Operators of carton warehouses need an industrial robot arm that stacks filled cartons on pallets inside a fenced cell, with the tool that grips them. People now lift these cartons by hand, shift after shift. The cartons have closed tops and stand touching one another on the pallet. They arrive on a chute that may slope, so the tool must follow a tilted top. The operator runs the arm in two shifts and pays for its repairs. Its own fitters change worn parts, with trade parts where possible. After a power cut nothing may fall.

The cell gives a level steel floor frame, a separate drive cabinet on 400 V three-phase, and air at 6 bar. Tools used later fit the flange ISO 9409-1-80-6-M8. About 400 arms are wanted a year.

| Need | Target or limit |
|---|---|
| Carton | up to 50 kg and 400 mm high; top at least 350 × 350 mm |
| Reach, turning axis to carton's middle | 2.4 m |
| Turning range | half a turn each way |
| Runaway turn at full speed | stopped mechanically within 15° past the range |
| Turning speed, 50 kg at full reach | at least 110°/s |
| Slope of the carton's top | up to 15°, any direction |
| Repeatability | ±0.5 mm |
| Mains failure | arm stays put; carton held for 30 s |
| Mass with floor plate and tool | at most 1,000 kg (hall hoist) |
| Surroundings | carton dust and splashes, IP54 |
| Change of any motor | within one shift |
| Price without cabinet | about €48,000 |

## Design

## What 50 kg at the end of the arm asks

The carton hangs under a flange whose axis is level, its middle 296 mm beyond the wrist centre. That offset adds to the load on shoulder, elbow, roll and bend. Turning at 110°/s (1.92 rad/s) at 2.59 m pulls the carton outward with 1.92² × 2.59 = 9.5 m/s². Grip and tool are therefore sized for 13 m/s².

## Six axes, with the heavy drives kept back

| Choice | Taken | Rejected, and why |
|---|---|---|
| Axes | six | Four axes with links that hold the tool level: they can't follow a 15° slope |
| Elbow drive | on the shoulder axis, with crank and rod | At the elbow: the 35 kg reducer alone adds 35 × 9.81 × 0.87 = 299 N m at the shoulder |
| Wrist motors | behind the elbow | At the wrist: three of 6.6 kg, over 1.16 m further out, add more than 225 N m |
| Grip | suction from above | Side jaws need gaps between cartons |

The shoulder stands 345 mm ahead of the turning axis. The lower arm is 870 long; the forearm is 1,160 long and offset by 150.

Crank and elbow lever are both 345 long. The parallelogram must never fold flat: it stays 25° from flat when shut and 31° when open. So the elbow stops 34° short of straight. Shoulder to wrist is then 1,951 mm, and the carton's middle reaches 345 + 1,951 + 296 = 2,592 mm.

## Torque at each axis

| Axis | Load | Drive, rated / peak |
|---|---|---|
| Turn | estimated inertia 900 kg m²; peak torque gives 4,200 / 900 = 4.7 rad/s² | 1,650 / 4,200 N m |
| Shoulder | carton 50 × 9.81 × 2.25 = 1,104 N m; about 2,800 with the links (estimate) | 2,800 / 7,000 N m |
| Elbow | carton 50 × 9.81 × 1.466 = 719 N m; about 1,200 with the links (estimate) | 2,200 / 5,500 N m |
| Roll | carton 50 × 9.81 × 0.296 = 145 N m | 250 / 700 N m |
| Bend | the same 145 N m; about 180 with tool and body (estimate) | 245 / 612 N m |
| Flange | carton 0.30 m below the axis, tipped 15°: 38 N m | 153 / 395 N m |

I charge the whole shoulder moment to the lower arm's drive, which leaves it no reserve. In fact the rod leads part of it to the elbow's drive. That share is kept for acceleration, so nothing heavier may be hung on the forearm.

Both shoulder drives use the same 23 N m motor and the same reducer frame, at 153 and 121 to 1. The lower arm gets 23 × 153 × 0.8 = 2,815 N m. The price aim decides this: one motor to build and one spare to stock. The three wrist motors are alike for the same reason.

Each reducer's own bearings carry its link. The roll bearings see an estimated 980 N m of tilting moment, of 2,000 allowed.

## Rod, pivots and forearm

At peak elbow torque and the flattest angle the rod carries 5,500 / (0.345 × sin 25°) = 38 kN. Its H section of about 1,600 mm² sees 24 MPa; its iron yields at 320. Elbow and rod ends run on taper roller pairs. A ground spacer sets each preload, so a fitter can tighten the nut hard without feeling for play.

The forearm is an 84 × 6 drawn tube welded to two turned ends. Drawn tube needs no pattern and no long core, which helps the price. At its root the carton gives 50 × 9.81 × 1.19 = 584 N m, or 22 MPa. The weld governs: its stress ranges by 34 MPa with each carton, and EN 1993-1-9 allows 52 / 1.35 = 39 in class 71. Faces and bearing seats are cut after welding, so weld distortion doesn't reach the shafts.

Two nested shafts run through the tube. Mitre gears and belts in a one-sided wrist lead them to the bend and flange reducers.

## Half a turn each way, and a stop that gives way

A fixed pin 44 wide would meet a dog 40 wide, at 352 mm radius, about 7° before half a turn. So the pin hangs on an axle and swings 18° aside onto a buffer.

A runaway at 175°/s and full reach carries about ½ × 900 × 3.05² = 4.2 kJ. The buffer is a steel tube, 55 × 8 and 68 long, which the pin flattens. The estimated stroke at the dog is 48 mm, so the mean force is 4,200 / 0.048 = 88 kN, or 100 kN if the motor still pushes. The tube lies 58 mm below the axle and the dog strikes about 130 below it, so the tube must bear over 200 kN. By simple hinge theory the tube drawn starts to flatten at only 2 × 355 × 8² × 68 / 47 = 66 kN, so it is too weak. Before release it needs a wall of 13 mm or more, proved by a crush test. The tube is changed from below after a blow. The stop halts the arm but doesn't save the reducer at full speed; that is changed too.

## Holding the carton

Four foam cells, 60,400 mm² in all, pull 3,620 N at 0.6 bar of vacuum. For board that is swung, the trade asks a factor of 2 on suction. With that and friction of 0.5, the carton bears (3,620 / 2 − 490) × 0.5 / 50 = 13.2 m/s² sideways. That allows 129°/s at full reach. A vacuum switch lets the arm lift only at 0.5 bar or more. There (3,020 / 2 − 490) × 0.5 / 50 = 10.2 m/s² still allows 113°/s. Porous board that holds less isn't lifted.

A pad of 230 × 260 has cells of only 45,900 mm². At 0.5 bar they pull 2,295 N, and (2,295 / 2 − 490) × 0.5 / 50 = 6.6 m/s² allows only 91°/s. So the pad measures 254 × 300. Pockets with a 6 mm floor keep the block above it at 2.5 kg, as much as a block for the smaller pad, so the wrist carries no more.

A non-return valve bridges only about a second on porous board. So a 50 l air receiver comes with the arm and stands beside the cabinet; it keeps the ejector running for an estimated 45 s. Once it is empty the carton falls, and nothing may: that need is missed. Before release the cabinet needs a battery with which the drives stop gently and set the carton down within 30 s. Its energy, its price and the way down from any pose are still to be worked out. The model has neither the receiver nor the battery.

## Materials and processes at 400 a year

| Pieces | Material | Process |
|---|---|---|
| Base, turret, lower arm, crank, rod, elbow housing | ductile iron | sand cast, milled |
| Wrist housing, bend body, electrical boxes, motor housings | aluminium A356 | sand cast, machined |
| Forearm | steel S355 | turned ends and sawn tube, welded, then machined |
| Pivot pins, stop pin, dog, motor shafts | 42CrMo4 | turned, fits ground; stop pieces hardened |
| Wrist shafts, bearing spacers | C45, hardened shafting | turned or sawn, ground |
| Swing gears | 16MnCr5 | hobbed, case-hardened |
| Adapters, end shields, motor carrier | aluminium 6061-T6 | turned or milled |
| Laser-cut plates, lids, covers | S235, aluminium 5052 | laser cut, some folded |
| Suction pad | foam | die cut |

A sand pattern is spread over 400 castings a year; welding each turret from plate would repeat the fitting and stress relief every time. Casting asks for even walls, mostly 7 to 12 mm, and openings that support the cores. Reducers, wrist and swing motors, bearings, belts, mitre gears and valves are bought, so fitters get them from the trade. The shoulder motors are built here, and their spare must come from us.

## Cables that bend but don't rub

The harness rises through a 60 mm bore on the turning axis. It twists over about 700 mm, hangs in a 640 mm loop at the shoulder and climbs inside the lower arm. At the elbow it lies in one row and rolls on the hub. The tool's hoses run outside, with slack for palletizing only.

## Building and repairing it

Turret, swing reducer and base are joined first. Lower arm and crank go between the turret's cheeks, and their drives are pushed in from outside. The finished upper arm is hoisted into the lower arm's fork, the elbow pin is pushed through, and the rod follows.

Each shoulder motor holds its axis's brake, so the arm is propped first; then the motor comes off after its plugs and four long screws. The swing motor lifts out upward. The bend motor's pulley is wider than its slot, so that motor comes out with the whole carrier. Six buttons at the base free the brakes one by one.

## Check against the brief

| Target | Verdict |
|---|---|
| 50 kg carton | met at rest by estimate; at the shoulder the rod's share is the only reserve, and leaves the drive a load of 2,800 − 1,200 = 1,600 N m, of 2,800 rated; a height of 400 mm gives the flange 38 of 153 |
| 350 × 350 top | met only if each layer is filled from its far side: the pad is 254 × 300 and fits, but the wrist reaches over the nearer row, at most 29 mm above it with the bend axis level and lower when rolled |
| 2.4 m | met, 2.59 m with the wrist at shoulder height |
| Half a turn each way | met, ±180°; the pin meets its buffer 5 mm, or 0.9°, later |
| Runaway stop | not met as drawn, since the buffer tube is too weak; estimate 9° past the range with one that bears over 200 kN, to be tested |
| 110°/s with 50 kg | to be tested; 113°/s by calculation with a factor of 2 on suction at 0.5 bar of vacuum, the least at which the arm lifts, if friction is 0.5 and the arm gains and loses its last speed gently |
| 15° slope | to be tested with the hoses; the axes allow it |
| ±0.5 mm | to be tested |
| Arm stays put | met at shoulder and elbow, where the brakes give 46 × 153 = 7,000 and 46 × 121 = 5,600 N m against about 2,800 and 1,200; the other axes' brakes are to be tested |
| Carton held 30 s | to be tested, estimate 45 s with the receiver; that nothing falls after that is missed until the cabinet has its battery |
| 1,000 kg | met by estimate, 780 kg; heavy castings could bring 850 |
| IP54 | to be tested |
| Motor change | to be tested; the bend motor is slowest |
| €48,000 | not costed; shared motors, sand castings and tube forearm serve it, but quotes must settle it before release |
| ISO 9409-1-80-6-M8 | met: six M8 on an 80 mm circle, recess 50, dowel 8 |
| Two shifts | not shown; the lives of reducers, bearings and belts must be worked out for the cell's cycle |

One job remains before patterns are made: the castings have no draft yet, and the foundry must split their cores.

design.py (build123d, millimetres) builds the pieces and their assembly, and ends with product, the parts list, where each made piece names the folder of its shop programs. Its other words: bodies: what moves as one, the first standing still; joins: how the copies of a body hold; joints: a tree, each at 0 in the pose drawn; stops: copies that meet at the end of a range; loops: pins that close a linkage; couples: gears, screws, belts and cables; followers: pushed along until they touch; cables: drawn only; order: each copy with the way it comes from, and how far; show: about six seconds of the product at work; stands: false if it is held, hung or bolted down; mounted: what a wall, door or bench holds; pushed: stays until it is moved on; yearly: how many are made in a year; spec: the ratings, loads, sizes and flows of such a product; drives: what moves each axis; tools: tool points with their payload. Part 1 of 5:

FILE: design.py
"""Six-axis palletizing robot, 50 kg at 2.4 m, with a parallel elbow rod, on its plate and with a suction tool for cartons."""
import functools
import math
from typing import NamedTuple

from build123d import *


X, Y, Z = Vector(1, 0, 0), Vector(0, 1, 0), Vector(0, 0, 1)
SIDES = (-1, 1)  # near and far
CUT, KEEP = Mode.SUBTRACT, Mode.INTERSECT

# ---------------------------------------------------------------- skeleton and pose
PLATE_T = 25
SHOULDER_X, SHOULDER_Z = -345, 780
ARM_L = 870  # shoulder to elbow, and the rod between its eyes
CRANK_L, ROD_EYE_D = 345, 76  # crank, and the lever behind the elbow; the rod's eyes on them
FOREARM_OFFSET, FOREARM_L = 150, 1160  # elbow to wrist centre
BASE_TURN, ARM_LEAN, CRANK_RISE, FOREARM_DIP, ROLL, BEND, TWIST = -15, 0.6, 55.5, 66.2, 22, 67.8, -8.7  # degrees
SHOULDER_RANGE, ELBOW_RANGE, OVERRUN = (-90, 135), (-10, 114), 2  # from upright; from the pose; how far beyond a range its buffer stands
ELBOW_SHUT = -20  # the rod meets the two buffers on the arm's back at -18, and has pressed them in by 11 here

# ---------------------------------------------------------------- standards
PITCH = {3: 0.5, 4: 0.7, 5: 0.8, 6: 1, 8: 1.25, 10: 1.5, 12: 1.75, 16: 2, 20: 2.5, 24: 3}
CLEAR = {3: 3.4, 4: 4.5, 5: 5.5, 6: 6.6, 8: 9, 10: 11, 12: 13.5, 16: 17.5, 24: 26}
HEAD = {3: (5.5, 2.5), 4: (7, 3), 5: (8.5, 4), 6: (10, 5), 8: (13, 6), 10: (16, 8), 12: (18, 10), 16: (24, 14), 24: (36, 19)}  # ISO 4762: diameter, key
SINK = {4: 8, 5: 10, 6: 11, 8: 15, 10: 18, 12: 20, 16: 26, 24: 40}  # counterbores
KEY = {12: (4, 4, 2.5), 16: (5, 5, 3), 19: (6, 6, 3.5), 24: (8, 7, 4), 25: (8, 5, 3.1), 28: (8, 7, 4), 35: (10, 8, 5), 50: (14, 6, 4)}  # shaft: width, height, depth in it; DIN 6885-1, and the low DIN 6885-3 on the hollow 25 and 50
BALL = {"6001": (12, 28, 8), "3201": (12, 32, 15.9), "6204": (20, 47, 14), "6005": (25, 47, 12), "6805": (25, 37, 7), "6901": (12, 24, 6), "6208": (40, 80, 18)}
SEAT = {size: d + (0.02 if size in ("6005", "6805", "6901") else -0.02) for size, (_, d, _) in BALL.items()}  # the wrist's fast bearings are tight on the shaft only, and keep their clearance
LEAD = 0.5  # lead-in chamfer
K5 = 0.01  # over size of a ground bearing seat
BOND = 0.04  # play in hubs, which are keyed and bonded with retaining compound
GASKET_T, GASKET_GAP = 1, 0.8  # rubber sheet under covers, free and squeezed; the other joint faces get liquid sealant
BUFFER_D, BUFFER_H, BUFFER_STUD = 40, 12, 10  # polyurethane buffers of the end stops


class Holes(NamedTuple):
    """Like holes: the way out of the metal, their mouths, diameter and depth. kind: clear, tap or ream; sink: a counterbore's diameter and depth; fine: a fine thread's pitch."""
    out: Vector
    spots: list
    d: float
    depth: float
    kind: str = "clear"
    through: bool = False
    sink: tuple = ()
    fine: float = 0

    @property
    def pitch(self):
        return self.fine or PITCH.get(self.d, 0)

    @property
    def drill(self):
        return {"tap": round(self.d - self.pitch + 0.01, 1), "ream": round(self.d, 1) - 0.15}.get(self.kind, self.d)

    @property
    def drilled(self):
        return self.depth + (3 * self.pitch if self.kind == "tap" else 1.5 if self.kind == "ream" else 0) * (not self.through)


class Bore(NamedTuple):
    """A stepped bore: the way out of the metal, its mouth, and each step's diameter and depth from the mouth."""
    out: Vector
    at: tuple
    steps: list
    through: bool = False


class Keyway(NamedTuple):
    """A round-ended keyway along z, on the +x side of a shaft of diameter d."""
    d: float
    z0: float
    z1: float


class Panel(NamedTuple):
    """A flat of a folded sheet. holes: (x, y, d); bends: (from, to, angle, panel), clockwise along its edge."""
    outline: list
    holes: tuple = ()
    windows: tuple = ()
    bends: tuple = ()


def tapped(out, spots, d, depth, through=False, fine=0):
    return Holes(out, spots, d, depth, "tap", through, fine=fine)


def piloted(d):
    """The bore that takes a bought unit's spigot."""
    return d + (0.2 if d > 240 else 0.1)


def from_behind(holes):
    """The same through holes, seen from their other end."""
    return holes._replace(out=-holes.out, spots=[tuple(Vector(spot) - holes.out * holes.depth) for spot in holes.spots])


def passing(out, spots, d, depth, sunk=0):
    return Holes(out, spots, CLEAR[d], depth, "clear", True, (SINK[d], sunk) if sunk else ())


def zero_mark(out, *spots):
    """Drilled dots. Those on two links stand in line at the axis's zero, well within the one motor turn that its encoder must be told"""
    return Holes(out, list(spots), 3, 1.5)


def polar(r, angle):
    return r * math.cos(math.radians(angle)), r * math.sin(math.radians(angle))


def circle_z(pcd, count, z, first=0, x=0, y=0):
    return [(x + u, y + v, z) for u, v in (polar(pcd / 2, first + 360 * k / count) for k in range(count))]


def circle_y(pcd, count, y, first=0, x=0, z=0):
    return [(u, y, v) for u, v, _ in circle_z(pcd, count, 0, first, x, z)]


def level(spots, **new):
    """The same spots at another x, y or z."""
    return [tuple(new.get(name, v) for name, v in zip("xyz", spot)) for spot in spots]


def moved(at, spots):
    return [tuple((at * Pos(spot)).position) for spot in spots]


def way(at, direction=Z):
    return ((at * Pos(direction)).position - at.position).normalized()


def buffer_seat(at, spot, out):
    """The thread for a buffer whose face lies at that spot of a frame."""
    return tapped(way(at, out), moved(at, [Vector(spot) - out * BUFFER_H]), 8, BUFFER_STUD + 2)


def across(y):
    """The plane at y whose sketch coordinates are x and z; it faces the viewer."""
    return Plane.XZ.offset(-y)


def rounded(corners):
    """A face inside (x, y) or (x, y, radius) corners."""
    if isinstance(corners, Face):
        return corners
    points, path = [Vector(*c[:2]) for c in corners], []
    for k, corner in enumerate(corners):
        p, r = points[k], corner[2] if len(corner) > 2 else 0
        a, b = (points[k - 1] - p).normalized(), (points[(k + 1) % len(points)] - p).normalized()
        half = math.radians(a.get_angle(b)) / 2
        path.append((p + a * (r / math.tan(half)), p + (a + b).normalized() * (r / math.sin(half) - r), p + b * (r / math.tan(half))) if r else (p, p, p))
    return closed(path)


def wrapped(circles):
    """A face inside a band drawn anticlockwise round (x, y, radius) circles; a negative radius is a hollow."""
    normals = [math.degrees(math.atan2(b[1] - a[1], b[0] - a[0]) - math.acos((a[2] - b[2]) / math.dist(a[:2], b[:2]))) for a, b in zip(circles, [*circles[1:], circles[0]])]
    path = []
    for k, (x, y, r) in enumerate(circles):
        turn = (normals[k] - normals[k - 1]) % 360 - 360 * (r < 0)
        path.append(tuple(Vector(x, y) + Vector(*polar(r, normals[k - 1] + turn * f)) for f in (0, 0.5, 1)))
    return closed(path)


def closed(path):
    """A face from arcs (start, middle, end) joined by lines."""
    edges = []
    for arc, after in zip(path, [*path[1:], path[0]]):
        if (arc[0] - arc[2]).length > 1e-6:
            edges.append(Edge.make_three_point_arc(*arc))
        if (arc[2] - after[0]).length > 1e-6:
            edges.append(Edge.make_line(arc[2], after[0]))
    return Face(Wire(edges))


def oblong(x0, y0, x1, y1, r=0):
    return [(x0, y0, r), (x1, y0, r), (x1, y1, r), (x0, y1, r)]


def slab(face, y0, y1, edge=0, mode=Mode.ADD):
    """Extrudes an outline in x and z from y0 to y1, and rounds the edges of both sides."""
    solid = Solid.extrude(across(y0) * face, Y * (y1 - y0))
    add(solid.fillet(edge, [e for e in solid.edges() if e.bounding_box().size.Y < 1e-3]) if edge else solid, mode=mode)


def layer(face, z0, z1, mode=Mode.ADD):
    """Extrudes an outline in x and y from z0 to z1."""
    add(Solid.extrude(Pos(0, 0, z0) * face, Z * (z1 - z0)), mode=mode)


def barrel(d, start, way, length, edge=0, mode=Mode.ADD):
    """A cylinder from start along way; edge rounds its far end."""
    solid = Solid.make_cylinder(d / 2, length, Plane(start, z_dir=way))
    add(solid.fillet(edge, [solid.edges().filter_by(GeomType.CIRCLE).sort_by(Axis(start, way))[-1]]) if edge else solid, mode=mode)


def disc(d, z0, z1, mode=Mode.ADD):
    barrel(d, (0, 0, z0), Z, z1 - z0, mode=mode)


def block(x0, x1, y0, y1, z0, z1, edge=0, mode=Mode.ADD):
    solid = Solid.make_box(abs(x1 - x0), abs(y1 - y0), abs(z1 - z0), Plane((min(x0, x1), min(y0, y1), min(z0, z1))))
    add(solid.fillet(edge, solid.edges()) if edge else solid, mode=mode)


def cove(d, y, r):
    """A face that blends a drum about the origin into a wall that leaves it toward +x at y, on the wall's outer side."""
    side, reach = math.copysign(1, y), d / 2 + r
    centre = Vector(math.sqrt(reach ** 2 - (abs(y) + r) ** 2), y + side * r)
    on_drum, on_wall = centre * (d / 2 / reach), Vector(centre.X, y)
    sunk = (on_wall - Y * side * 2, Vector(on_drum.X - 6, y - side * 2), on_drum * (1 - 6 / d))
    return closed([(on_drum, centre + ((on_drum + on_wall) / 2 - centre).normalized() * r, on_wall), *((p, p, p) for p in sunk)])


def spun(points, plane=Plane.XY):
    """The solid of revolution of (radius, z) points."""
    return plane * Solid.revolve(Face(Wire.make_polygon([(r, 0, z) for r, z in points])), 360, Axis.Z)


def contour(steps, inside=False):
    """(radius, z) points along (diameter, from, to) steps, with a lead-in at each edge that stands out. A pair of diameters makes a cone."""
    ends = [[(d / 2, z) for d, z in zip(size if isinstance(size, tuple) else (size, size), span)] for size, *span in steps]
    way, points = -1 if inside else 1, []
    for k, ((r0, z0), (r1, z1)) in enumerate(ends):
        first = r0 and (k == 0 or way * (r0 - ends[k - 1][1][0]) > 1.5 * LEAD)
        last = r1 and (k == len(ends) - 1 or way * (r1 - ends[k + 1][0][0]) > 1.5 * LEAD)
        points += [(r0 - way * LEAD, z0), (r0, z0 + LEAD)] if first else [(r0, z0)]
        points += [(r1, z1 - LEAD), (r1 - way * LEAD, z1)] if last else [(r1, z1)]
    return [p for k, p in enumerate(points) if k == 0 or p != points[k - 1]]


def turned(outside, inside=()):
    """Revolves a piece from the steps of its outside and of its bore."""
    bore = contour(inside, True) if inside else [(0, outside[0][1]), (0, outside[-1][2])]
    with BuildSketch(Plane.XZ) as section:
        Polygon(*contour(outside), *bore[::-1], align=None)
    revolve(section.sketch, Axis.Z)


def machined(*features):
    """Cuts holes, bores and keyways."""
    for f in features:
        if isinstance(f, Holes):
            over = 0.5 * f.through
            shape = [(f.sink[0] / 2, 0), (f.sink[0] / 2, -f.sink[1]), (f.d / 2, -f.sink[1])] if f.sink else [(f.d / 2, 0)]
            shape += [(f.d / 2, -f.depth), (f.drill / 2, -f.depth), (f.drill / 2, -f.drilled)] if f.kind == "tap" and not f.through else [(f.d / 2, -f.drilled - over)]
            add([spun([(0, 0), *shape, (0, shape[-1][1])], Plane(spot, z_dir=f.out)) for spot in f.spots], mode=CUT)
        elif isinstance(f, Bore):
            shape, top = [(0, 0)], 0
            for d, depth in f.steps:
                shape, top = shape + [(d / 2 + LEAD, -top), (d / 2, -top - LEAD), (d / 2, -depth)], depth
            add(spun([*shape, (0, -top)], Plane(f.at, z_dir=f.out)), mode=CUT)
        else:
            add(key_shape(f, 1), mode=CUT)


def key_shape(way, over=0):
    w, h, deep = KEY[way.d]
    plane = Plane((way.d / 2 - deep, 0, 0), x_dir=Z, z_dir=X)
    return Solid.extrude(plane * wrapped([(way.z0 + w / 2, 0, w / 2), (way.z1 - w / 2, 0, w / 2)]), X * (h + over))


def hub_keyway(d):
    """Width of a hub's keyway, and its floor from the axis."""
    w, h, deep = KEY[d]
    return w, d / 2 - deep + h + 0.3


def keyed(d, z0, z1):
    w, floor = hub_keyway(d)
    block(0, floor, -w / 2, w / 2, z0, z1, mode=CUT)


def bend_place(start, end):
    return Pos(*start) * Rot(0, 0, math.degrees(math.atan2(end[1] - start[1], end[0] - start[0])))


def folded(panel, t, at=Location()):
    """Adds a sheet of thickness t: its flats with their holes, and bends with an inner radius of t."""
    add(at * Solid.extrude(rounded(panel.outline), Z * t))
    for x, y, d in panel.holes:
        add(at * Solid.make_cylinder(d / 2, t, Plane((x, y, 0))), mode=CUT)
    for window in panel.windows:
        add(at * Solid.extrude(rounded(window), Z * t), mode=CUT)
    for start, end, angle, flange in panel.bends:
        edge = at * bend_place(start, end)
        add(edge * Solid.revolve(Plane.XZ * rounded(oblong(0, 0, math.dist(start, end), t)), angle, Axis((0, 0, 2 * t), X)))
        folded(flange, t, edge * Pos(0, 0, 2 * t) * Rot(angle, 0, 0) * Pos(0, 0, -2 * t))


def plain(make):
    """Lets a function that only lists features return the piece that they build."""
    @functools.cache
    @functools.wraps(make)
    def piece(*sizes):
        with BuildPart() as part:
            make(*sizes)
        return part.part
    return piece


# ---------------------------------------------------------------- base (z = 0 is its mounting face)
BASE_D, BASE_WALL, BASE_H = 564, 10, 165
RING_D, RING_T = 680, 25
FOOT_T, ANCHOR_X, ANCHOR_Y = 38, 290, 240
FOOT = [(240, 125, 12), (ANCHOR_X, ANCHOR_Y, 52), (205, 248, 44), (135, 215, 12)]
RIB_ANGLE, RIB_T, BASE_BLEND = 52, 20, 10
RING_PCD, RING_PITCH, RING_HOLES = 640, 11.25, 13  # threads for further stops that limit the swing: so many on each side of the dog
DECK_Z, DECK_T, DECK_BOSS_D = 124, 20, 276
DECK_RING, DECK_RIBS, DECK_RIB_T, DECK_RIB_FOOT, DECK_LAND_D = (256, 288, 76), 8, 14, 24, 232  # under the deck a ring (bore, outside, lower edge) and ribs take the tilting moment to the wall
BASE_DOWELS = [(s * 250, s * 200, 0) for s in SIDES]  # they locate the robot on its plate
DECK_BOSS_Z = (100, 130)
BACK_X, BACK_W = 300, 220  # pads for the two rear boxes
STOP_R = 352  # stop dog and stop pin from the axis
DOG_D, DOG_H, DOG_BOSS = 40, 36, 50  # the lug is deeper under the dog
DOG_SOCKET = Bore(Z, (-STOP_R, 0, BASE_H), [(DOG_D + 2, 1), (36, DOG_BOSS)], True)  # the dog's spigot is pressed in, and can be driven out from below
DOG_NOSE = (20 - STOP_R, 0, 44)  # the lug's round end
DOG_WEB = [DOG_NOSE, *((30 - BASE_D / 2, s * 40, 20) for s in SIDES)]  # under the ring, from that socket to the wall
GREASE_Z, GREASE_PORT = 32, (0, -45)  # the nipple, and where its hose enters the swing reducer
HARNESS_WAY = (-62, 28, 62, 92, 14)
TUBE_D = 70  # cable guide tube
SWING_CARRIER_D, SWING_CARRIER_PCD, SWING_PILOT = 250, 200, 5
ANCHORS = [(sx * ANCHOR_X, sy * ANCHOR_Y, FOOT_T) for sx in SIDES for sy in SIDES]
BASE_BORE = Bore(Z, (0, 0, DECK_BOSS_Z[1]), [(piloted(SWING_CARRIER_D), SWING_PILOT), (piloted(TUBE_D), DECK_BOSS_Z[1] - DECK_BOSS_Z[0])], True)
BASE_HOLES = {
    "anchors": Holes(Z, ANCHORS, 25, FOOT_T, "clear", True, (SINK[24], 2)),
    "carrier": passing(-Z, circle_z(SWING_CARRIER_PCD, 12, DECK_BOSS_Z[0], 15), 12, DECK_BOSS_Z[1] - DECK_BOSS_Z[0] - SWING_PILOT),
    "tube": tapped(-Z, circle_z(96, 3, DECK_BOSS_Z[0], 60), 6, 12),
    "ring": tapped(Z, [(*polar(RING_PCD / 2, 180 + s * RING_PITCH * (k + 1)), BASE_H) for s in SIDES for k in range(RING_HOLES)], 20, RING_T, True),
    "box": tapped(X, [(BACK_X, y, z) for y in (-80, 80) for z in (40, 78)], 8, 14),
    "grease": tapped(-Y, [(0, -BASE_D / 2 - 4, GREASE_Z)], 10, BASE_WALL + 5, True, 1),
    "grease way": Holes(-Z, [(*GREASE_PORT, DECK_BOSS_Z[0])], 6, DECK_BOSS_Z[1] - DECK_BOSS_Z[0] - SWING_PILOT, through=True),
    "dowels": Holes(-Z, BASE_DOWELS, 12, 16, "ream"),
    "zero": zero_mark(Z, (0, -BASE_D / 2 - 8, BASE_H)),
}


@plain
def base_body():
    disc(BASE_D, 0, BASE_H)
    layer(wrapped([DOG_NOSE, (-RING_D / 2 + 30, -75, 20), (-RING_D / 2 + 30, 75, 20)]), BASE_H - RING_T, BASE_H)  # lug for the stop dog
    layer(wrapped(DOG_WEB), BASE_H - DOG_BOSS, BASE_H - RING_T)
    add(spun([(0, BASE_H - RING_T), (RING_D / 2 - 3, BASE_H - RING_T), (RING_D / 2, BASE_H - RING_T + 3), (RING_D / 2, BASE_H - 3), (RING_D / 2 - 3, BASE_H), (0, BASE_H)]))
    block(BACK_X, RING_D, -RING_D, RING_D, 0, BASE_H, mode=CUT)
    block(240, BACK_X, -BACK_W / 2, BACK_W / 2, 0, BASE_H)
    foot = Solid.extrude(wrapped(FOOT), Z * FOOT_T)
    foot = foot.fillet(9, foot.edges().group_by(Axis.Z)[-1])
    rib = Solid.extrude(across(-RIB_T / 2) * rounded([(BASE_D / 2 - 5, FOOT_T - 10), (BASE_D / 2 + 62, FOOT_T - 10), (BASE_D / 2 + 12, BASE_H - RING_T + 2), (BASE_D / 2 - 5, BASE_H - RING_T + 2)]), Y * RIB_T)
    root = BASE_D / 2 + BASE_BLEND
    fillet_ring = across(0) * rounded([(BASE_D / 2 - 3, FOOT_T - 3), (root + 1, FOOT_T - 3), (root + 1, FOOT_T), (BASE_D / 2, FOOT_T, BASE_BLEND), (BASE_D / 2, FOOT_T + BASE_BLEND + 1), (BASE_D / 2 - 3, FOOT_T + BASE_BLEND + 1)])
    blends = [Solid.extrude(Pos(0, 0, FOOT_T - 5) * cove(BASE_D, s * RIB_T / 2, BASE_BLEND), Z * (BASE_H - RING_T - FOOT_T + 7)) for s in SIDES]
    for corner in (foot, Solid.revolve(fillet_ring, 28, Axis.Z).rotate(Axis.Z, RIB_ANGLE - 24), *(part.rotate(Axis.Z, RIB_ANGLE) for part in (rib, *blends))):
        add([corner, corner.mirror(Plane.XZ), corner.mirror(Plane.YZ), corner.rotate(Axis.Z, 180)])
    barrel(26, (0, -BASE_D / 2 + 4, GREASE_Z), -Y, 8)
    inner, boss = BASE_D / 2 - BASE_WALL, DECK_BOSS_D / 2
    add(spun([(0, 0), (inner, 0), (inner, DECK_Z - DECK_T - 6), (inner - 6, DECK_Z - DECK_T), (DECK_LAND_D / 2 + 4, DECK_Z - DECK_T), (DECK_LAND_D / 2, DECK_BOSS_Z[0]), (0, DECK_BOSS_Z[0])]), mode=CUT)
    bore, ring, edge, deck = DECK_RING[0] / 2, DECK_RING[1] / 2, DECK_RING[2], DECK_Z - DECK_T + 2
    add(spun([(bore, deck), (bore + 2, edge), (ring, edge), (ring + 2, deck)]))
    web = Solid.extrude(across(-DECK_RIB_T / 2) * rounded([(ring - 4, deck), (ring - 4, edge + 2), (inner + 3, DECK_RIB_FOOT), (inner + 3, deck)]), Y * DECK_RIB_T)
    add([web.rotate(Axis.Z, 360 * (k + 0.5) / DECK_RIBS) for k in range(DECK_RIBS)])
    add(spun([(0, DECK_BOSS_Z[1]), (boss, DECK_BOSS_Z[1]), (boss + 8, DECK_Z), (inner - 6, DECK_Z), (inner, DECK_Z + 6), (inner, BASE_H), (0, BASE_H)]), mode=CUT)
    add(Solid.extrude(Plane.YZ.offset(240) * rounded(oblong(*HARNESS_WAY)), X * 70), mode=CUT)  # way for the harness


@plain
def make_base():
    add(base_body())
    machined(BASE_BORE, DOG_SOCKET, *BASE_HOLES.values())


# ---------------------------------------------------------------- turret (drawn where it stands)
DRUM_D, DRUM_Z, TURRET_WALL = 560, (195, 455), 10
CHEEK_Y, LEDGE_Z, FRONT_ROUND, LEDGE_ROUND, BACK_BLEND = 255, 305, 45, 6, 30
CHEEK = [(-293, 288, 75), (300, 288), (300, DRUM_Z[1]), (152, DRUM_Z[1], 60), (-222, 887), (-450, 724), (-293, 435, 120)]
CHEEK_ROOM = [(-283, 298, 65), (290, 298), (290, DRUM_Z[1] - 10), (147, DRUM_Z[1] - 10, 70), (-230, 880), (-441, 729), (-283, 438, 130)]
HUB_D, HUB_Y = 342, (180, 262)
FLOOR_Z, CHEEK_LINING = (294, 304), 8  # the lining closes each cheek to a box
REDUCER_SEAT_Y, REDUCER_D, REDUCER_BODY_D, REDUCER_PCD = 205, 298, 252, 276
SWING_SEAT_Z, SWING_D, SWING_BODY_D, SWING_PCD = 230, 346, 284, 316
SWING_MODULE, SWING_TEETH = 2, (24, 111)
SWING_MOTOR_Y, SWING_MOTOR_Z = SWING_MODULE * sum(SWING_TEETH) / 2, 312
PADS_X, PAD_HOLES_Z, PAD_W, PAD_RISE = (-193, 71), (397, 470), 46, 6
CABLE_HOLE, WINDOW = (-269, 561, 72), (-79, 321, -9, 355, 6)
EYES = [(x, s * y, z) for x, y, z in ((156, 180, 511), (-452, 221, 950)) for s in SIDES]
# The swing's stop: past the range the dog presses the hanging pin onto a buffer of steel tube, which is crushed, and changed after the blow.
STOP_D, STOP_SWING, STOP_Z, STOP_PIVOT_Z = 44, 18, (195, 372), 345  # the stop pin swings aside until it lies on a buffer
STOP_LEVER, SWING_BUFFER_D, SWING_BUFFER_WALL, SWING_BUFFER_L = 58, 55, 8, 68  # that buffer lies across the pin, this far down it
STOP_CASE_X, STOP_CASE_Z, STOP_CASE_HALF = 400, (255, 395), 108  # a cast case, open below, backs both buffers and holds the axle at both ends
STOP_LEAN, STOP_CRADLE = 30, 2  # the case's sides lean as the pin does halfway through the blow, and each has a cradle this deep
STOP_WALL, STOP_REAR_WALL, STOP_SKIRT = 22, 14, 12
STOP_AXLE, STOP_PLAY = (25, 100, 20, 27), 1  # shoulder screw ISO 7379: shoulder and its length, thread and its length; beside the pin
COVER_Z, COVER_T, COVER_X, COVER_KNEE_Z = 243, 2, 449, 353  # it guards the stop pin
COVER_HALF, COVER_BACK, COVER_SLOPE, COVER_TOP = STOP_CASE_HALF - COVER_T, COVER_KNEE_Z - COVER_Z - 2, 124, 57  # the back lies on z = 0, with x up
COVER_SCREW_X, COVER_SCREW_Z, COVER_RUN = (342, 417), 265, polar(COVER_SLOPE, 45)[0]
ROOF_SCREW = (326, 0, COVER_Z + COVER_BACK + COVER_RUN + COVER_T)  # on a rib of the case
BATTERY_SCREWS = [(x, s * y, FLOOR_Z[1]) for x, y in ((164, 68), (198, 82)) for s in SIDES]  # over two ribs of the floor
STOP_SWUNG = {s: Pos(STOP_R, 0, STOP_PIVOT_Z) * Rot(s * STOP_SWING, 0, 0) for s in SIDES}
SWING_BUFFER_AT = {s: Plane((STOP_SWUNG[s] * Pos(STOP_CASE_X - STOP_REAR_WALL - STOP_R, s * (STOP_D + SWING_BUFFER_D) / 2, -STOP_LEVER)).position,
                            x_dir=(Y * s).rotate(Axis.X, s * STOP_LEAN), z_dir=X).location for s in SIDES}  # its end on the rear wall, with x toward the cradle
SWING_BUFFER_HOLES = tapped(Z, [(*polar((SWING_BUFFER_D - SWING_BUFFER_WALL) / 2, s * 15), 0) for s in SIDES], 4, 8)  # the screws only keep it in its cradle
SHOULDER = Pos(SHOULDER_X, 0, SHOULDER_Z)
CHEEK_LUGS, CHEEK_LUG_HALF, HORN_R, HORN_Y = {-1: 135, 1: 45}, 18, 149, -150  # inside the near cheek; the arm's horn meets their buffers, backward and forward
CRANK_STOP = SHOULDER * Rot(0, ELBOW_RANGE[1] + OVERRUN - CRANK_RISE, 0)  # the crank at its lowest, where the rod's eye meets a buffer before anything meets a wall
CRANK_STOP_RIB = [(-275, 298), (-185, 298), (-212, 432), (-234, 468), (-296, 447), (-289, 415), (-287, 375), (-275, 350)]
ROD_NOTCH = (200, BACK_X, -34, 34, 444, 1000)  # the rod passes over the rim here when the arm lies back
FLOOR_RIBS, FLOOR_RIB_T, OUTER_FLOOR_Z = (0, 22.5, 45, 90, 135, 157.5), 10, 288  # from the reducer's ring to the skirt, each with one opposite
LINING_X, MOTOR_WELL = -112, (110, 244)  # where the linings end, and the opening over the swing motor
HARNESS_CLAMP, HARNESS_CLAMP_PITCH = (-160, -HUB_Y[0], 610), 72
FRONT_BUFFER = (CHEEK[0][0], 0, 436)  # it guards the wall's top edge
TURRET_BORES = {
    **{s: Bore(Y * s, (SHOULDER_X, s * HUB_Y[1], SHOULDER_Z), [(REDUCER_D + 1, HUB_Y[1] - REDUCER_SEAT_Y), (piloted(REDUCER_BODY_D), HUB_Y[1] - HUB_Y[0])], True) for s in SIDES},
    "swing": Bore(-Z, (0, 0, SWING_SEAT_Z), [(piloted(SWING_BODY_D), 24)]),
    "motor": Bore(Z, (0, SWING_MOTOR_Y, SWING_MOTOR_Z), [(piloted(114.3), 7), (58, 48)]),
    "seal": Bore(Z, (0, 0, SWING_MOTOR_Z), [(90, 11), (TUBE_D + 6, SWING_MOTOR_Z - FLOOR_Z[0])], True),
}
CLAMP_HOLES = ((-205, 652), (-236, 628), (-206, 569), (-185, 547))
TURRET_HOLES = {
    **{("reducer", s): tapped(Y * s, circle_y(REDUCER_PCD, 16, s * REDUCER_SEAT_Y, 11.25, SHOULDER_X, SHOULDER_Z), 10, REDUCER_SEAT_Y - HUB_Y[0], True) for s in SIDES},
    **{("pads", s): tapped(Y * s, [(x, s * (CHEEK_Y + PAD_RISE), z) for x in PADS_X for z in PAD_HOLES_Z], 10, TURRET_WALL + PAD_RISE, True) for s in SIDES},
    **{("clamps", s): tapped(Y * s, [(x, s * CHEEK_Y, z) for x, z in CLAMP_HOLES], 8, TURRET_WALL, True) for s in SIDES},
    **{("tooling", s): Holes(-Y * s, [(x, s * HUB_Y[0], z) for x, z in (*CLAMP_HOLES, *((PADS_X[0], z) for z in PAD_HOLES_Z))], 9, CHEEK_LINING, through=True) for s in SIDES},
    **{("boss", s): tapped(Y * s, [(-178, s * HUB_Y[1], 728)], 12, 14) for s in SIDES},
    **{("swing stop", s): passing(X, level(moved(SWING_BUFFER_AT[s], SWING_BUFFER_HOLES.spots), x=STOP_CASE_X), SWING_BUFFER_HOLES.d, STOP_REAR_WALL) for s in SIDES},
    **{("cover", s): tapped(Y * s, [(x, s * STOP_CASE_HALF, COVER_SCREW_Z) for x in COVER_SCREW_X], 6, STOP_SKIRT, True) for s in SIDES},
    **{("shoulder stop", s): buffer_seat(SHOULDER * Rot(0, -CHEEK_LUGS[s], 0), (HORN_R, HORN_Y, -s * (CHEEK_LUG_HALF + BUFFER_H)), -Z * s) for s in SIDES},
    "crank stop": buffer_seat(CRANK_STOP, (CRANK_L, 0, -ROD_EYE_D / 2), Z),
    "roof": tapped(Z, [ROOF_SCREW], 6, 12),
    "front buffer": tapped(-X, [FRONT_BUFFER], 8, BUFFER_STUD + 2),
    "harness": tapped(Y, moved(Pos(HARNESS_CLAMP), [(s * HARNESS_CLAMP_PITCH / 2, 0, 0) for s in SIDES]), 6, CHEEK_LINING, True),
    "grease outlet": tapped(Z, [(70, -90, FLOOR_Z[1])], 10, FLOOR_Z[1] - FLOOR_Z[0], True, 1),  # over the swing gears
    "swing zero": zero_mark(-Y, (0, -DRUM_D / 2, DRUM_Z[0] + 8)),
    "hub zeros": zero_mark(-X, *((SHOULDER_X - HUB_D / 2, s * (HUB_Y[0] + 10), SHOULDER_Z) for s in SIDES)),
    "swing": tapped(-Z, circle_z(SWING_PCD, 16, SWING_SEAT_Z, 11.25), 12, 24),
    "motor": tapped(Z, circle_z(200, 4, SWING_MOTOR_Z, 45, 0, SWING_MOTOR_Y), 12, 24, True),
    "drains": Holes(Z, [(x, s * y, FLOOR_Z[1]) for x, y in ((-225, 55), (-175, 120), (195, 120), (235, 55)) for s in SIDES], 9, FLOOR_Z[1] - OUTER_FLOOR_Z, "clear", True),
    "eyes": tapped(Z, EYES, 24, 42),
    "battery": tapped(Z, BATTERY_SCREWS, 6, 12),
    "axle": Holes(X, [(STOP_CASE_X, 0, STOP_PIVOT_Z)], STOP_AXLE[0], STOP_AXLE[1] + 1, "ream"),
    "stop": tapped(X, [(STOP_CASE_X - STOP_AXLE[1] - 2.5, 0, STOP_PIVOT_Z)], STOP_AXLE[2], STOP_AXLE[3] + 2),
}


def cheek_slab(outline, half, front, back):
    """The head of the turret between its two sides: full at the front and below, with a small round along the back."""
    solid = Solid.extrude(across(-half) * rounded(outline), Y * 2 * half)
    rim = [e for e in solid.edges() if e.bounding_box().size.Y < 1e-3]
    solid = solid.fillet(front, [e for e in rim if e.center().Z < 620 and e.center().X < -250 or e.center().Z < 300])
    rim = [e for e in solid.edges() if e.bounding_box().size.Y < 1e-3 and abs(e.center().Y) > half - 1]
    return solid.fillet(back, [e for e in rim if -60 < e.center().X < 280 and e.center().Z > 440])


@plain
def turret_head(room):
    inset = TURRET_WALL * room
    add(cheek_slab(CHEEK_ROOM if room else CHEEK, CHEEK_Y - inset, FRONT_ROUND - inset, 4 if room else 10))
    with BuildPart(mode=Mode.PRIVATE) as plan:
        disc(DRUM_D - 2 * inset, 0, 1000)
        block(-600, 0, -CHEEK_Y - 1, CHEEK_Y + 1, 0, 1000)
        block(*ROD_NOTCH, mode=CUT)
    add(plan.part, mode=KEEP)


def leaning_side(offset, y, z, radius):
    """The two corners of a side of the stop's case that stands so far behind its buffer: the lower at y, the upper at z."""
    cos, sin = polar(1, STOP_LEAN)
    _, y0, z0 = (SWING_BUFFER_AT[1] * Pos(SWING_BUFFER_D / 2 + offset, 0, 0)).position
    return [(y, z0 - (y - y0) * cos / sin), (y0 - (z - z0) * sin / cos, z, radius)]


@plain
def stop_case():
    (foot, top), skirt = STOP_CASE_Z, STOP_CASE_HALF - STOP_SKIRT
    outside = [(STOP_CASE_HALF, foot), *leaning_side(STOP_WALL, STOP_CASE_HALF, top, 12)]
    inside = [(skirt, foot - 1), *leaning_side(-STOP_CRADLE, skirt, top - 12, 8)]
    for half, x0, x1, mode in ((outside, BACK_X - 4, STOP_CASE_X, Mode.ADD), (inside, BACK_X, STOP_CASE_X - STOP_REAR_WALL, CUT)):
        add(Solid.extrude(Plane.YZ.offset(x0) * rounded([*half, *((-y, *rest) for y, *rest in half[::-1])]), X * (x1 - x0)), mode=mode)
    barrel(STOP_D, (STOP_R - STOP_D / 2 - STOP_PLAY, 0, STOP_PIVOT_Z), -X, 76)
    barrel(STOP_D, (STOP_R + STOP_D / 2 + STOP_PLAY, 0, STOP_PIVOT_Z), X, STOP_REAR_WALL)
    block(BACK_X - 4, ROOF_SCREW[0] + 9, -7, 7, top - 4, ROOF_SCREW[2])
    for s in SIDES:
        barrel(SWING_BUFFER_D, SWING_BUFFER_AT[s].position, -X, STOP_CASE_X - STOP_REAR_WALL - BACK_X, mode=CUT)  # cradle
        block(STOP_CASE_X - 4, COVER_SCREW_X[1] + 10, s * skirt, s * STOP_CASE_HALF, foot, COVER_SCREW_Z + 15)  # the skirts run on to the cover's rear screws


@plain
def turret_body():
    inner = DRUM_D - 2 * TURRET_WALL
    barrel(DRUM_D, (0, 0, DRUM_Z[0]), Z, LEDGE_Z - DRUM_Z[0], LEDGE_ROUND)
    with BuildPart(mode=Mode.PRIVATE) as waist:
        disc(DRUM_D, LEDGE_Z - 2 * LEDGE_ROUND, 400)
        block(-300, 300, -CHEEK_Y, CHEEK_Y, 0, 500, mode=KEEP)
    layer(rounded(oblong(230, -BACK_W / 2, BACK_X, BACK_W / 2, 4)), DRUM_Z[0], DRUM_Z[1] - 6)
    for s in SIDES:
        layer(cove(DRUM_D, s * BACK_W / 2, BACK_BLEND), DRUM_Z[0], DRUM_Z[1] - 6)
    block(*ROD_NOTCH, mode=CUT)
    add([waist.part, turret_head(0)])
    with BuildPart(mode=Mode.PRIVATE) as room:
        add(turret_head(1))
        block(200, BACK_X - 16, -BACK_W / 2 + 11, BACK_W / 2 - 11, 0, DRUM_Z[1] - 19)
        block(-600, 600, -300, 300, 0, FLOOR_Z[1], mode=CUT)
        disc(inner, DRUM_Z[0], OUTER_FLOOR_Z)
        disc(SWING_BODY_D, DRUM_Z[0], FLOOR_Z[0])
        block(200, BACK_X - 16, -BACK_W / 2 + 11, BACK_W / 2 - 11, DRUM_Z[0], OUTER_FLOOR_Z)
    add(room.part, mode=CUT)
    with BuildPart(mode=Mode.PRIVATE) as top:  # open between the cheeks, and wider on the far side, where the swing motor lifts out
        disc(inner - 4, DRUM_Z[1] - 20, 1000)
        layer(rounded([(-MOTOR_WELL[0], -HUB_Y[0]), (105, -HUB_Y[0], 12), (105, -150, 12), (300, -150), (300, 150), (MOTOR_WELL[0], 150, 15), (*MOTOR_WELL, 30), (-MOTOR_WELL[0], MOTOR_WELL[1], 30)]), 0, 1000, mode=KEEP)
        block(-600, -60, -HUB_Y[0], HUB_Y[0], DRUM_Z[1], 1000)
    add(top.part, mode=CUT)
    for s in SIDES:
        with BuildPart(mode=Mode.PRIVATE) as lining:
            add(turret_head(0))
            block(-600, LINING_X, s * HUB_Y[0], s * (HUB_Y[0] + CHEEK_LINING), FLOOR_Z[0] + 2, 1000, mode=KEEP)
        add(lining.part)
        barrel(HUB_D, (SHOULDER_X, s * HUB_Y[0], SHOULDER_Z), Y * s, HUB_Y[1] - HUB_Y[0], 7)
        barrel(48, (-178, s * HUB_Y[0], 728), Y * s, HUB_Y[1] - HUB_Y[0])
        for x in PADS_X:
            pad = Solid.extrude(across(s * (CHEEK_Y - 4)) * wrapped([(x, z, PAD_W / 2) for z in PAD_HOLES_Z]), Y * s * (PAD_RISE + 4))
            add(pad.fillet(3, pad.edges().group_by(Axis.Y)[0 if s < 0 else -1]))
    for x, y, z in EYES:
        barrel(52, (x, y, z), -Z, 78)
    barrel(CABLE_HOLE[2], (CABLE_HOLE[0], -300, CABLE_HOLE[1]), Y, 600, mode=CUT)
    slab(rounded(oblong(*WINDOW)), -300, 300, mode=CUT)
    add(stop_case())
    add(spun([(SWING_BODY_D / 2 - 3, SWING_SEAT_Z), (SWING_D / 2 + 1, SWING_SEAT_Z), (SWING_D / 2 + 1, OUTER_FLOOR_Z - 8), (SWING_D / 2 + 15, FLOOR_Z[0]), (SWING_BODY_D / 2 - 3, FLOOR_Z[0])]))
    for angle in (*FLOOR_RIBS, *(a + 180 for a in FLOOR_RIBS)):
        web = oblong(SWING_D / 2 - 4, SWING_SEAT_Z + 8, inner / 2 + 4 if angle else BACK_X - 12, FLOOR_Z[0])
        add(Solid.extrude(across(-FLOOR_RIB_T / 2) * rounded(web), Y * FLOOR_RIB_T).rotate(Axis.Z, angle))
    disc(120, FLOOR_Z[0] + 2, SWING_MOTOR_Z)
    layer(Pos(0, SWING_MOTOR_Y) * rounded(oblong(-91, -91, 91, 91, 30)), FLOOR_Z[0] + 2, SWING_MOTOR_Z)  # the motor's whole flange lies on this pad
    for x, y, z in TURRET_HOLES["motor"].spots:
        barrel(30, (x, y, z - 4), -Z, 20)
    for s in SIDES:
        lug = rounded(oblong(HORN_R - BUFFER_D / 2, -CHEEK_LUG_HALF, HORN_R + BUFFER_D / 2, CHEEK_LUG_HALF, 3))
        add(SHOULDER * Rot(0, -CHEEK_LUGS[s], 0) * Solid.extrude(across(-HUB_Y[0] - 4) * lug, Y * (HUB_Y[0] + 5 + HORN_Y + BUFFER_D / 2)))
    slab(rounded(CRANK_STOP_RIB), -8, 8)
    barrel(34, FRONT_BUFFER, X, 18)
    barrel(28, FRONT_BUFFER, -X, 20, mode=CUT)
    barrel(BUFFER_D + 2, TURRET_HOLES["crank stop"].spots[0], -TURRET_HOLES["crank stop"].out, 22)


@plain
def make_turret():
    add(turret_body())
    machined(*TURRET_BORES.values(), *TURRET_HOLES.values())
    axle = TURRET_HOLES["axle"]
    add(spun([(0, 0), (axle.drill / 2, 0), (0, -0.3 * axle.drill)], Plane(Vector(axle.spots[0]) - X * axle.drilled, z_dir=X)), mode=CUT)  # the drill's point


# ---------------------------------------------------------------- lower arm (origin on the shoulder axis)
ARM_HALF, ARM_WALL, ARM_EDGE = 110, 8, 14  # width and wall
ARM_CORNERS = [(-154, -150, 150), (150, -150, 148), (150, 75, 110), (18, 190, 120), (15, 440, 1500), (81, ARM_L + 70, 69), (-64, ARM_L + 70, 69), (-154, 390, 700)]
ARM_ROOM = [(-146, -142, 142), (142, -142, 140), (142, 71, 102), (10, 186, 128), (7, 440, 1508), (38, 690, 10), (-101, 690, 10), (-146, 390, 692)]
ARM_PANEL = [(-119, 470, 12), (3, 470, 12), (22, 660, 400), (43, 812, 8), (-66, 812, 8), (-90, 660, 400)]  # its top follows the ear
ARM_FRONT_PAD = [(-117, 648, 3), (-106, 640), (-99, 694), (-110, 690, 3)]
ARM_PAD = (-140, 195, 2, 440, 16)
OUTPUT_Y, OUTPUT_D, OUTPUT_PCD, OUTPUT_PILOT = 122, 200, 160, 4  # faces of the two shoulder reducers
ARM_BACK_Y = 70  # room for the crank
FORK_Y, FORK_Z, EAR_D = (68, 115), 700, 140
BUMPERS_Z = (316, 583)  # the rod lands on these two buffers when the elbow shuts too far
ROD_WAY_X, ROD_WAY_HALF = 133, 34  # and on one in a groove of the hub when it opens too far
TUBE_ROOM = 44
NOSE_ROOM = [(0, 0), (112, 0), (112, 30), (104, 80), (101, 142), (77, 150), (77, 176), (TUBE_ROOM, 176), (TUBE_ROOM, 800), (0, 800)]  # scalloped out of the fork and the arm's front for the shut elbow
SHUT_FOREARM = Pos(0, 0, ARM_L) * Rot(0, 270 - FOREARM_DIP + ARM_LEAN + ELBOW_SHUT, 0) * Pos(FOREARM_OFFSET, 0, 0)
HORN = [(Rot(0, 0, CHEEK_LUGS[s] - limit - s * OVERRUN) * Pos(HORN_R - 1 + s * k * (BUFFER_D / 2 + 1), -s * (CHEEK_LUG_HALF + BUFFER_H))).position for s, limit in zip(SIDES, SHOULDER_RANGE) for k in SIDES]
ARM_INLET, ARM_INLET_SIZE = (20, -83, -152), (66, 30)  # for the harness
ROW_WINDOW, ROW_SLOPE = (44, 86, 8), 35  # at the elbow the harness lies in one row, and crosses three walls at this angle in grommets
FORK_WINDOW = Plane((-12, 0, FORK_Z)).location
ARM_BORES = {
    "output": Bore(-Y, (0, -OUTPUT_Y - OUTPUT_PILOT, 0), [(piloted(OUTPUT_D), OUTPUT_PILOT)]),
    -1: Bore(-Y, (0, -FORK_Y[1], ARM_L), [(104, 8), (50, FORK_Y[1] - FORK_Y[0])], True),
    1: Bore(Y, (0, FORK_Y[1], ARM_L), [(72, 20), (50, FORK_Y[1] - FORK_Y[0])], True),
}
ARM_VENTS = [Holes(Y * s, [(x, y, z) for x, z in (polar(126, angle) for angle in range(-60, 211, 30) if angle)], 9, ARM_WALL, through=True) for s, y in zip(SIDES, (-ARM_HALF, ARM_BACK_Y))]  # for the core's gas, and to hold it on the mill
ELBOW_PIN_PCD, ELBOW_PIN_SCREWS = 88, 18
ARM_HOLES = {
    "output": tapped(-Y, circle_y(OUTPUT_PCD, 12, -OUTPUT_Y, 15), 12, 24, True),
    "pin": tapped(-Y, circle_y(ELBOW_PIN_PCD, ELBOW_PIN_SCREWS, -FORK_Y[1] + 8, 10, 0, ARM_L), 5, 10),
    "cap": tapped(Y, circle_y(92, 4, FORK_Y[1], 45, 0, ARM_L), 5, 10),
    "pad": tapped(-Y, [(x, -FORK_Y[1], z) for x in (-112, -23) for z in (220, 395)], 10, 13, True),
    "bumpers": tapped(X, [(x, 0, z) for x, z in zip((36, 50), BUMPERS_Z)], 8, 12),
    "rod stop": tapped(X, [(ROD_WAY_X, 0, 0)], 8, BUFFER_STUD, True),
    "ear": tapped(-Y, [(x, -ARM_HALF, z) for x, z in ((-62, 826), (47, 810))], 5, 10),
    "zero": zero_mark(-X, (ARM_CORNERS[0][0], ARM_EDGE + 6 - ARM_HALF, 0)),
}


def arm_slab(corners, inset):
    """The arm between its sides; the far side is set back round the shoulder."""
    side = Solid.extrude(across(inset - ARM_HALF) * rounded(corners), Y * 2 * (ARM_HALF - inset))
    width = [(-ARM_HALF - 9, -200), (ARM_BACK_Y - inset, -200), (ARM_BACK_Y - inset, 270, 200), (ARM_HALF - inset, 440, 200), (ARM_HALF - inset, 1000), (-ARM_HALF - 9, 1000)]
    side = (side & Solid.extrude(Plane.YZ.offset(-200) * rounded(width), X * 400)).solid()
    sides = [f for f in side.faces() if abs(f.normal_at().Y) > 0.9]
    return side if inset else side.fillet(ARM_EDGE, [e for f in sides for e in f.edges() if sum(e in other.edges() for other in sides) == 1])


def inlet_outline(grow=0):
    return Pos(*ARM_INLET[:2]) * rounded(oblong(*(s * (size / 2 + grow) for s in SIDES for size in ARM_INLET_SIZE), 8 + grow))


def row_window(z0, z1, grow=0):
    *sizes, r = ROW_WINDOW
    return Solid.extrude(Pos(0, 0, z0) * rounded(oblong(*(s * (size / 2 + grow) for s in SIDES for size in sizes), r + grow)), Z * (z1 - z0))

@plain
def arm_body():
    add(arm_slab(ARM_CORNERS, 0))
    pad = Solid.extrude(across(-ARM_HALF + 4) * rounded(oblong(*ARM_PAD)), Y * (ARM_HALF - 4 - FORK_Y[1]))
    add(pad.chamfer(4, None, pad.edges().group_by(Axis.Y)[0]))
    for spot in ARM_HOLES["pad"].spots:  # a ring round each thread
        add(spun([(9, 1), (9, 0), (10.5, -1.5), (12, -1.5), (13.5, 0), (13.5, 1)], Plane(spot, z_dir=-Y)), mode=CUT)
    panel = (rounded(ARM_PANEL) - Pos(0, ARM_L) * Face(Wire.make_circle(EAR_D / 2 + 12))).face()
    slab(panel, -ARM_HALF - 1, -ARM_HALF + 3, mode=CUT)
    slab(panel, ARM_HALF - 3, ARM_HALF + 1, mode=CUT)
    slab(rounded(ARM_FRONT_PAD), -90, 90)
    for (x, _, z), above in zip(ARM_HOLES["bumpers"].spots, (135, 28)):
        block(x - 26, x, -30, 30, z - 26, z + above, 4)
    with BuildPart(mode=Mode.PRIVATE) as room:
        add(arm_slab(ARM_ROOM, ARM_WALL))
        for s in SIDES:
            block(-200, 200, s * (ARM_HALF - ARM_WALL - 3), s * ARM_HALF, 455, 800, mode=CUT)
        x, _, z = ARM_HOLES["bumpers"].spots[0]
        block(x - 50, x - 9, -22, 22, z + 12, z + 126, 4)  # the long boss is cored out
        block(ROD_WAY_X - BUFFER_STUD, 200, -ROD_WAY_HALF - ARM_WALL, ROD_WAY_HALF + ARM_WALL, -150, 150, mode=CUT)
        add(SHUT_FOREARM * Solid.make_cylinder(TUBE_ROOM + ARM_WALL, NOSE_ROOM[-1][1]), mode=CUT)
    add(room.part, mode=CUT)
    layer(rounded(oblong(ROD_WAY_X, -ROD_WAY_HALF, 200, ROD_WAY_HALF, 5)), -150, 150, mode=CUT)
    slab(rounded([(p.X, p.Y, 3) for p in HORN]), HORN_Y - BUFFER_D / 2, ARM_EDGE - ARM_HALF - 1)
    slab(rounded([(p.X * k, p.Y * k, 3) for p, k in zip(HORN, (0.86, 0.75, 0.75, 0.86))]), -OUTPUT_Y + 2, -75)  # its root ties it to the reducer's ring and the hub's rim
    layer(inlet_outline(ARM_WALL), ARM_INLET[2], ARM_INLET[2] + 26)
    barrel(OUTPUT_D + 24, (0, -OUTPUT_Y + 24, 0), -Y, 24 + OUTPUT_PILOT)
    for s in SIDES:
        barrel(EAR_D - 2, (0, s * (FORK_Y[0] + 5), ARM_L), Y * s, FORK_Y[1] - FORK_Y[0] - 5, 3)
    add(Solid.extrude(Plane.YZ.offset(-200) * rounded([(-FORK_Y[0], FORK_Z, 30), (FORK_Y[0], FORK_Z, 30), (FORK_Y[0], 1000), (-FORK_Y[0], 1000)]), X * 400), mode=CUT)
    add(FORK_WINDOW * row_window(-20, 5), mode=CUT)  # the harness comes out in the fork
    barrel(120, (0, -140, 0), Y, 60, mode=CUT)
    barrel(190, (0, 50, 0), Y, 40, mode=CUT)
    layer(inlet_outline(), ARM_INLET[2], ARM_INLET[2] + 32, mode=CUT)  # and goes in below the shoulder
    add(SHUT_FOREARM * spun(NOSE_ROOM), mode=CUT)


@plain
def make_lower_arm():
    add(arm_body())
    machined(*ARM_BORES.values(), *ARM_HOLES.values(), *ARM_VENTS)


# ---------------------------------------------------------------- crank, rod and the forks at the rod's ends
ROD_EYE_HALF, ROD_DEPTH, ROD_HALF = 40, 44, 26
LUG_W, LUG_Y, LUG_L, LUG_SEAT = 82, (42, 70), 120, 42  # the near ear of each fork is a plate, screwed to a seat
CRANK_KINK, CRANK_Y = 17, 76  # its web is 44 thick, since the rod pulls 98 beside it
LUG_SCREWS = [(-LUG_L + LUG_SEAT / 2, 0, z) for z in (-22, 22)]
LUG_DOWELS = [(-LUG_L + LUG_SEAT / 2 + u * 11, 0, v * 32) for u in SIDES for v in SIDES]  # hardened; the rod's 1.8 kN m on the ear plate shears them with 220 MPa
DOWEL_PRESS = 0.03  # they are pressed into the casting, and stay there when the plate comes off
CRANK_LUG = Pos(CRANK_L, 0, 0) * Rot(0, -CRANK_KINK, 0)  # the crank lies along x


def lug_features(at):
    """What a fork's casting has for the rod pin and the ear plate."""
    return (Bore(Y, moved(at, [(0, LUG_Y[1], 0)])[0], [(48, 10), (32, LUG_Y[1] - LUG_Y[0])], True),
            tapped(-Y, moved(at, level(LUG_SCREWS, y=-LUG_Y[0])), 10, 20), Holes(-Y, moved(at, level(LUG_DOWELS, y=-LUG_Y[0])), 10 - DOWEL_PRESS, 18, "ream"))


@plain
def lug_body():
    slab(rounded([(-LUG_L, -LUG_W / 2), (LUG_W / 2, -LUG_W / 2, LUG_W / 2), (LUG_W / 2, LUG_W / 2, LUG_W / 2), (-LUG_L, LUG_W / 2)]), *LUG_Y)
    slab(rounded(oblong(-LUG_L, -LUG_W / 2, LUG_SEAT - LUG_L, LUG_W / 2)), -LUG_Y[0], LUG_Y[0])


CRANK_BORE = Bore(Y, (0, OUTPUT_Y + OUTPUT_PILOT, 0), [(piloted(OUTPUT_D), OUTPUT_PILOT)])
CRANK_ZERO = zero_mark(-X, (-OUTPUT_D / 2 - 11, OUTPUT_Y - 10, 0))
CRANK_HOLES = tapped(Y, circle_y(OUTPUT_PCD, 12, OUTPUT_Y, 15), 12, 24)
CRANK_FIXTURE = Holes(Y, CRANK_HOLES.spots, 9, OUTPUT_Y - CRANK_Y, through=True)  # the threads' pilot holes run through the hub, and hold it on the mill


@plain
def crank_body():
    add(CRANK_LUG * lug_body())
    post = [(-LUG_L - 52, 20), (-LUG_L - 46, -LUG_Y[1] + 4, 12), (-LUG_L - 0.5, -LUG_Y[1] + 4), (-LUG_L - 0.5, -LUG_Y[0]), (-LUG_L + 20, -LUG_Y[0]), (-LUG_L + 50, LUG_Y[1] - 4), (-LUG_L - 10, OUTPUT_Y - 4, 30),
            (-LUG_L - 72, OUTPUT_Y - 4), (-LUG_L - 72, CRANK_Y + 1), (-LUG_L - 52, CRANK_Y + 1, 16)]
    add(CRANK_LUG * Solid.extrude(Pos(0, 0, 1 - LUG_W / 2) * rounded(post), Z * (LUG_W - 2)))
    knee = moved(CRANK_LUG, [(-LUG_L - 44, 0, 0)])[0]
    slab(wrapped([(0, 0, OUTPUT_D / 2 + 8), (knee[0], knee[2], LUG_W / 2 + 1)]), CRANK_Y, OUTPUT_Y - 2)
    barrel(OUTPUT_D + 22, (0, CRANK_Y, 0), Y, OUTPUT_Y + OUTPUT_PILOT - CRANK_Y)
    barrel(120, (0, CRANK_Y, 0), Y, OUTPUT_Y + OUTPUT_PILOT - CRANK_Y, mode=CUT)


@plain
def make_crank():
    add(crank_body())
    machined(CRANK_BORE, CRANK_HOLES, CRANK_FIXTURE, CRANK_ZERO, *lug_features(CRANK_LUG))


EAR_OUTLINE = [(-LUG_L, -LUG_W / 2, 4), (LUG_W / 2, -LUG_W / 2, LUG_W / 2), (LUG_W / 2, LUG_W / 2, LUG_W / 2), (-LUG_L, LUG_W / 2, 4)]
EAR_BORE = Bore(-Y, (0, -LUG_Y[1], 0), [(44, 6), (32, LUG_Y[1] - LUG_Y[0])], True)
EAR_HOLES = (passing(-Y, level(LUG_SCREWS, y=-LUG_Y[1]), 10, LUG_Y[1] - LUG_Y[0], 11), Holes(Y, level(LUG_DOWELS, y=-LUG_Y[0]), 10, 13, "ream"))


@plain
def make_ear_plate():
    slab(rounded(EAR_OUTLINE), -LUG_Y[1], -LUG_Y[0])
    machined(EAR_BORE, *EAR_HOLES)


class Taper(NamedTuple):
    """A taper roller bearing, as its data sheet gives it."""
    bore: float
    d: float
    width: float
    cup: float
    corner: float
    roller: float
    rollers: int
    angle: float
    lean: float
    apex: float
    middle: float


ROD_BEARING = Taper(25, 47, 15, 11.5, 0.6, 5.2, 19, 15.996, 13.995, -65.17, 74.429)  # 32005
ELBOW_BEARING = Taper(40, 68, 19, 14.5, 1, 6.6, 22, 13.856, 12.358, -114.304, 126.157)  # 32008
ROD_SEAT, ELBOW_SEAT = 24, 29  # depth of the cups' shoulders
ROD_BORES = [Bore(Y * s, (0, s * ROD_EYE_HALF, z), [(ROD_BEARING.d - 0.05, ROD_SEAT)] + [(40, 2 * ROD_EYE_HALF - ROD_SEAT)] * (s < 0), s < 0) for z in (0, ARM_L) for s in SIDES]


@plain
def rod_body():
    with BuildSketch(Plane.XY.offset(20)) as section:
        RectangleRounded(ROD_DEPTH, 2 * ROD_HALF, 5)
    extrude(section.sketch, ARM_L - 40)
    for s in SIDES:  # a flute down each side leaves an H section
        flute = Solid.extrude(across(s * (ROD_HALF - 14)) * wrapped([(0, 85, 12), (0, ARM_L - 85, 12)]), Y * s * 20)
        add(flute.fillet(6, flute.edges().group_by(Axis.Y)[-1 if s < 0 else 0]), mode=CUT)
    for z, way in ((0, 1), (ARM_L, -1)):
        slab(wrapped([(0, z, ROD_EYE_D / 2 - 2), (0, z + way * 52, ROD_DEPTH / 2 - 2)]), -ROD_HALF - 3, ROD_HALF + 3, 4)
        barrel(ROD_EYE_D, (0, -ROD_EYE_HALF, z), Y, 2 * ROD_EYE_HALF)


@plain
def make_rod():
    add(rod_body())
    machined(*ROD_BORES)


# ---------------------------------------------------------------- elbow housing (origin on the elbow axis, z along the forearm, x toward it)
LEVER_ANGLE = FOREARM_DIP - CRANK_RISE  # between the lever and the forearm
LEVER_PIN = (-CRANK_L * math.sin(math.radians(LEVER_ANGLE)), 0, -CRANK_L * math.cos(math.radians(LEVER_ANGLE)))
LEVER_LUG = Pos(LEVER_PIN) * Rot(0, 180, 0)
LEVER_HALF, ELBOW_WALL, ELBOW_HUB_D, ELBOW_HUB_HALF = 52, 8, 116, 66
LEVER = [(68, 30), (68, -340, 200), (60, -384, 28), (16, -384), (16, -296, 10), (-30, -282, 14), (-57, -214, 120), (-57, 0)]
LEVER_ROOM = [(60, -66, 12), (60, -282, 12), (-22, -272, 10), (-49, -212, 110), (-49, -66, 12)]
LEVER_WINDOWS = [Plane((x, 0, z), x_dir=Z * -s, z_dir=X * s).location for s, x, z in ((-1, LEVER[-1][0], -102), (1, LEVER[0][0], -246))]  # the harness goes in and comes out
MOTOR_RISE, MOTOR_SIDE = 108, 52  # the roll and bend motors from the forearm's axis; their belts run dry in the case
CASE_Z, CASE_WALL, CASE_HALF, CASE_FOOT = (-80, 15), 12, 126, 85
NOSE_D, ROLL_SEAT_Z, ROLL_BODY_D, ROLL_PCD = 200, 118, 160, 176
VALVE_PAD_Y = CASE_HALF + 3
CASE_TOP, HATCH_Z, HATCH = FOREARM_OFFSET + MOTOR_RISE + CASE_HALF - MOTOR_SIDE, -33, (38, 25)  # the belts are led on and tried through a hatch: middle, half sizes
HATCH_SCREWS = [(u * (HATCH[0] + 8), v * (HATCH[1] - 5)) for u in SIDES for v in SIDES]
NOSE_PLUGS, NOSE_PLUG_R, NOSE_PLUG_Z = {"fill": -112, "outlet": 68}, 104, 72  # degrees round the nose
NOSE_WALL_Z, ROLL_SEAL = (38, 46), (55, 72, 8)  # this wall and the seal in it shut the roll reducer's grease off from the belts
PULLEY_ROOM = 120  # the roll belt passes its pulley's flange with 3 to spare
CARRIER_SCREWS = [(FOREARM_OFFSET + x, s * y, CASE_Z[0]) for x, y in ((-59, 70), (45, 120), (MOTOR_RISE, 120), (MOTOR_RISE + 68, 40)) for s in SIDES]
CARRIER_DOWELS = [(FOREARM_OFFSET + 73, s * 120, CASE_Z[0]) for s in SIDES]
VALVE_SCREWS = [(x, -VALVE_PAD_Y, z) for x in (106, 168) for z in (-64, -2)]
ELBOW_BORES = {
    **{s: Bore(Y * s, (0, s * ELBOW_HUB_HALF, 0), [(ELBOW_BEARING.d - 0.05, ELBOW_SEAT)]) for s in SIDES},
    "roll": Bore(Z, (FOREARM_OFFSET, 0, ROLL_SEAT_Z), [(piloted(ROLL_BODY_D), 24)]),
    "seal": Bore(Z, (FOREARM_OFFSET, 0, NOSE_WALL_Z[1]), [ROLL_SEAL[1:]]),
}
ELBOW_HOLES = {
    "roll": tapped(Z, circle_z(ROLL_PCD, 16, ROLL_SEAT_Z, 11.25, FOREARM_OFFSET), 6, 14),
    "carrier": tapped(-Z, CARRIER_SCREWS, 6, 14),
    "dowels": Holes(-Z, CARRIER_DOWELS, 6, 10, "ream"),
    "valve": tapped(-Y, VALVE_SCREWS, 8, 13),
    "plugs": tapped(Z, [(x, s * y, CASE_Z[1]) for x, y in ((280, 45), (232, 98)) for s in SIDES], 6, 14, True),  # they hold it on the mill
    "hatch": tapped(X, [(CASE_TOP, y, HATCH_Z + z) for y, z in HATCH_SCREWS], 4, CASE_WALL, True),
    **{what: tapped(Vector(*polar(1, angle)), moved(Pos(FOREARM_OFFSET, 0, NOSE_PLUG_Z), [polar(NOSE_PLUG_R, angle)]), 10, 20, True, 1) for what, angle in NOSE_PLUGS.items()},
    "zero": zero_mark(Y, (FOREARM_OFFSET, NOSE_D / 2 - 1.5, ROLL_SEAT_Z - 8)),
    "tooling": Holes(Y, circle_y(94, 6, ELBOW_HUB_HALF), 9, 2 * ELBOW_HUB_HALF, through=True),
}
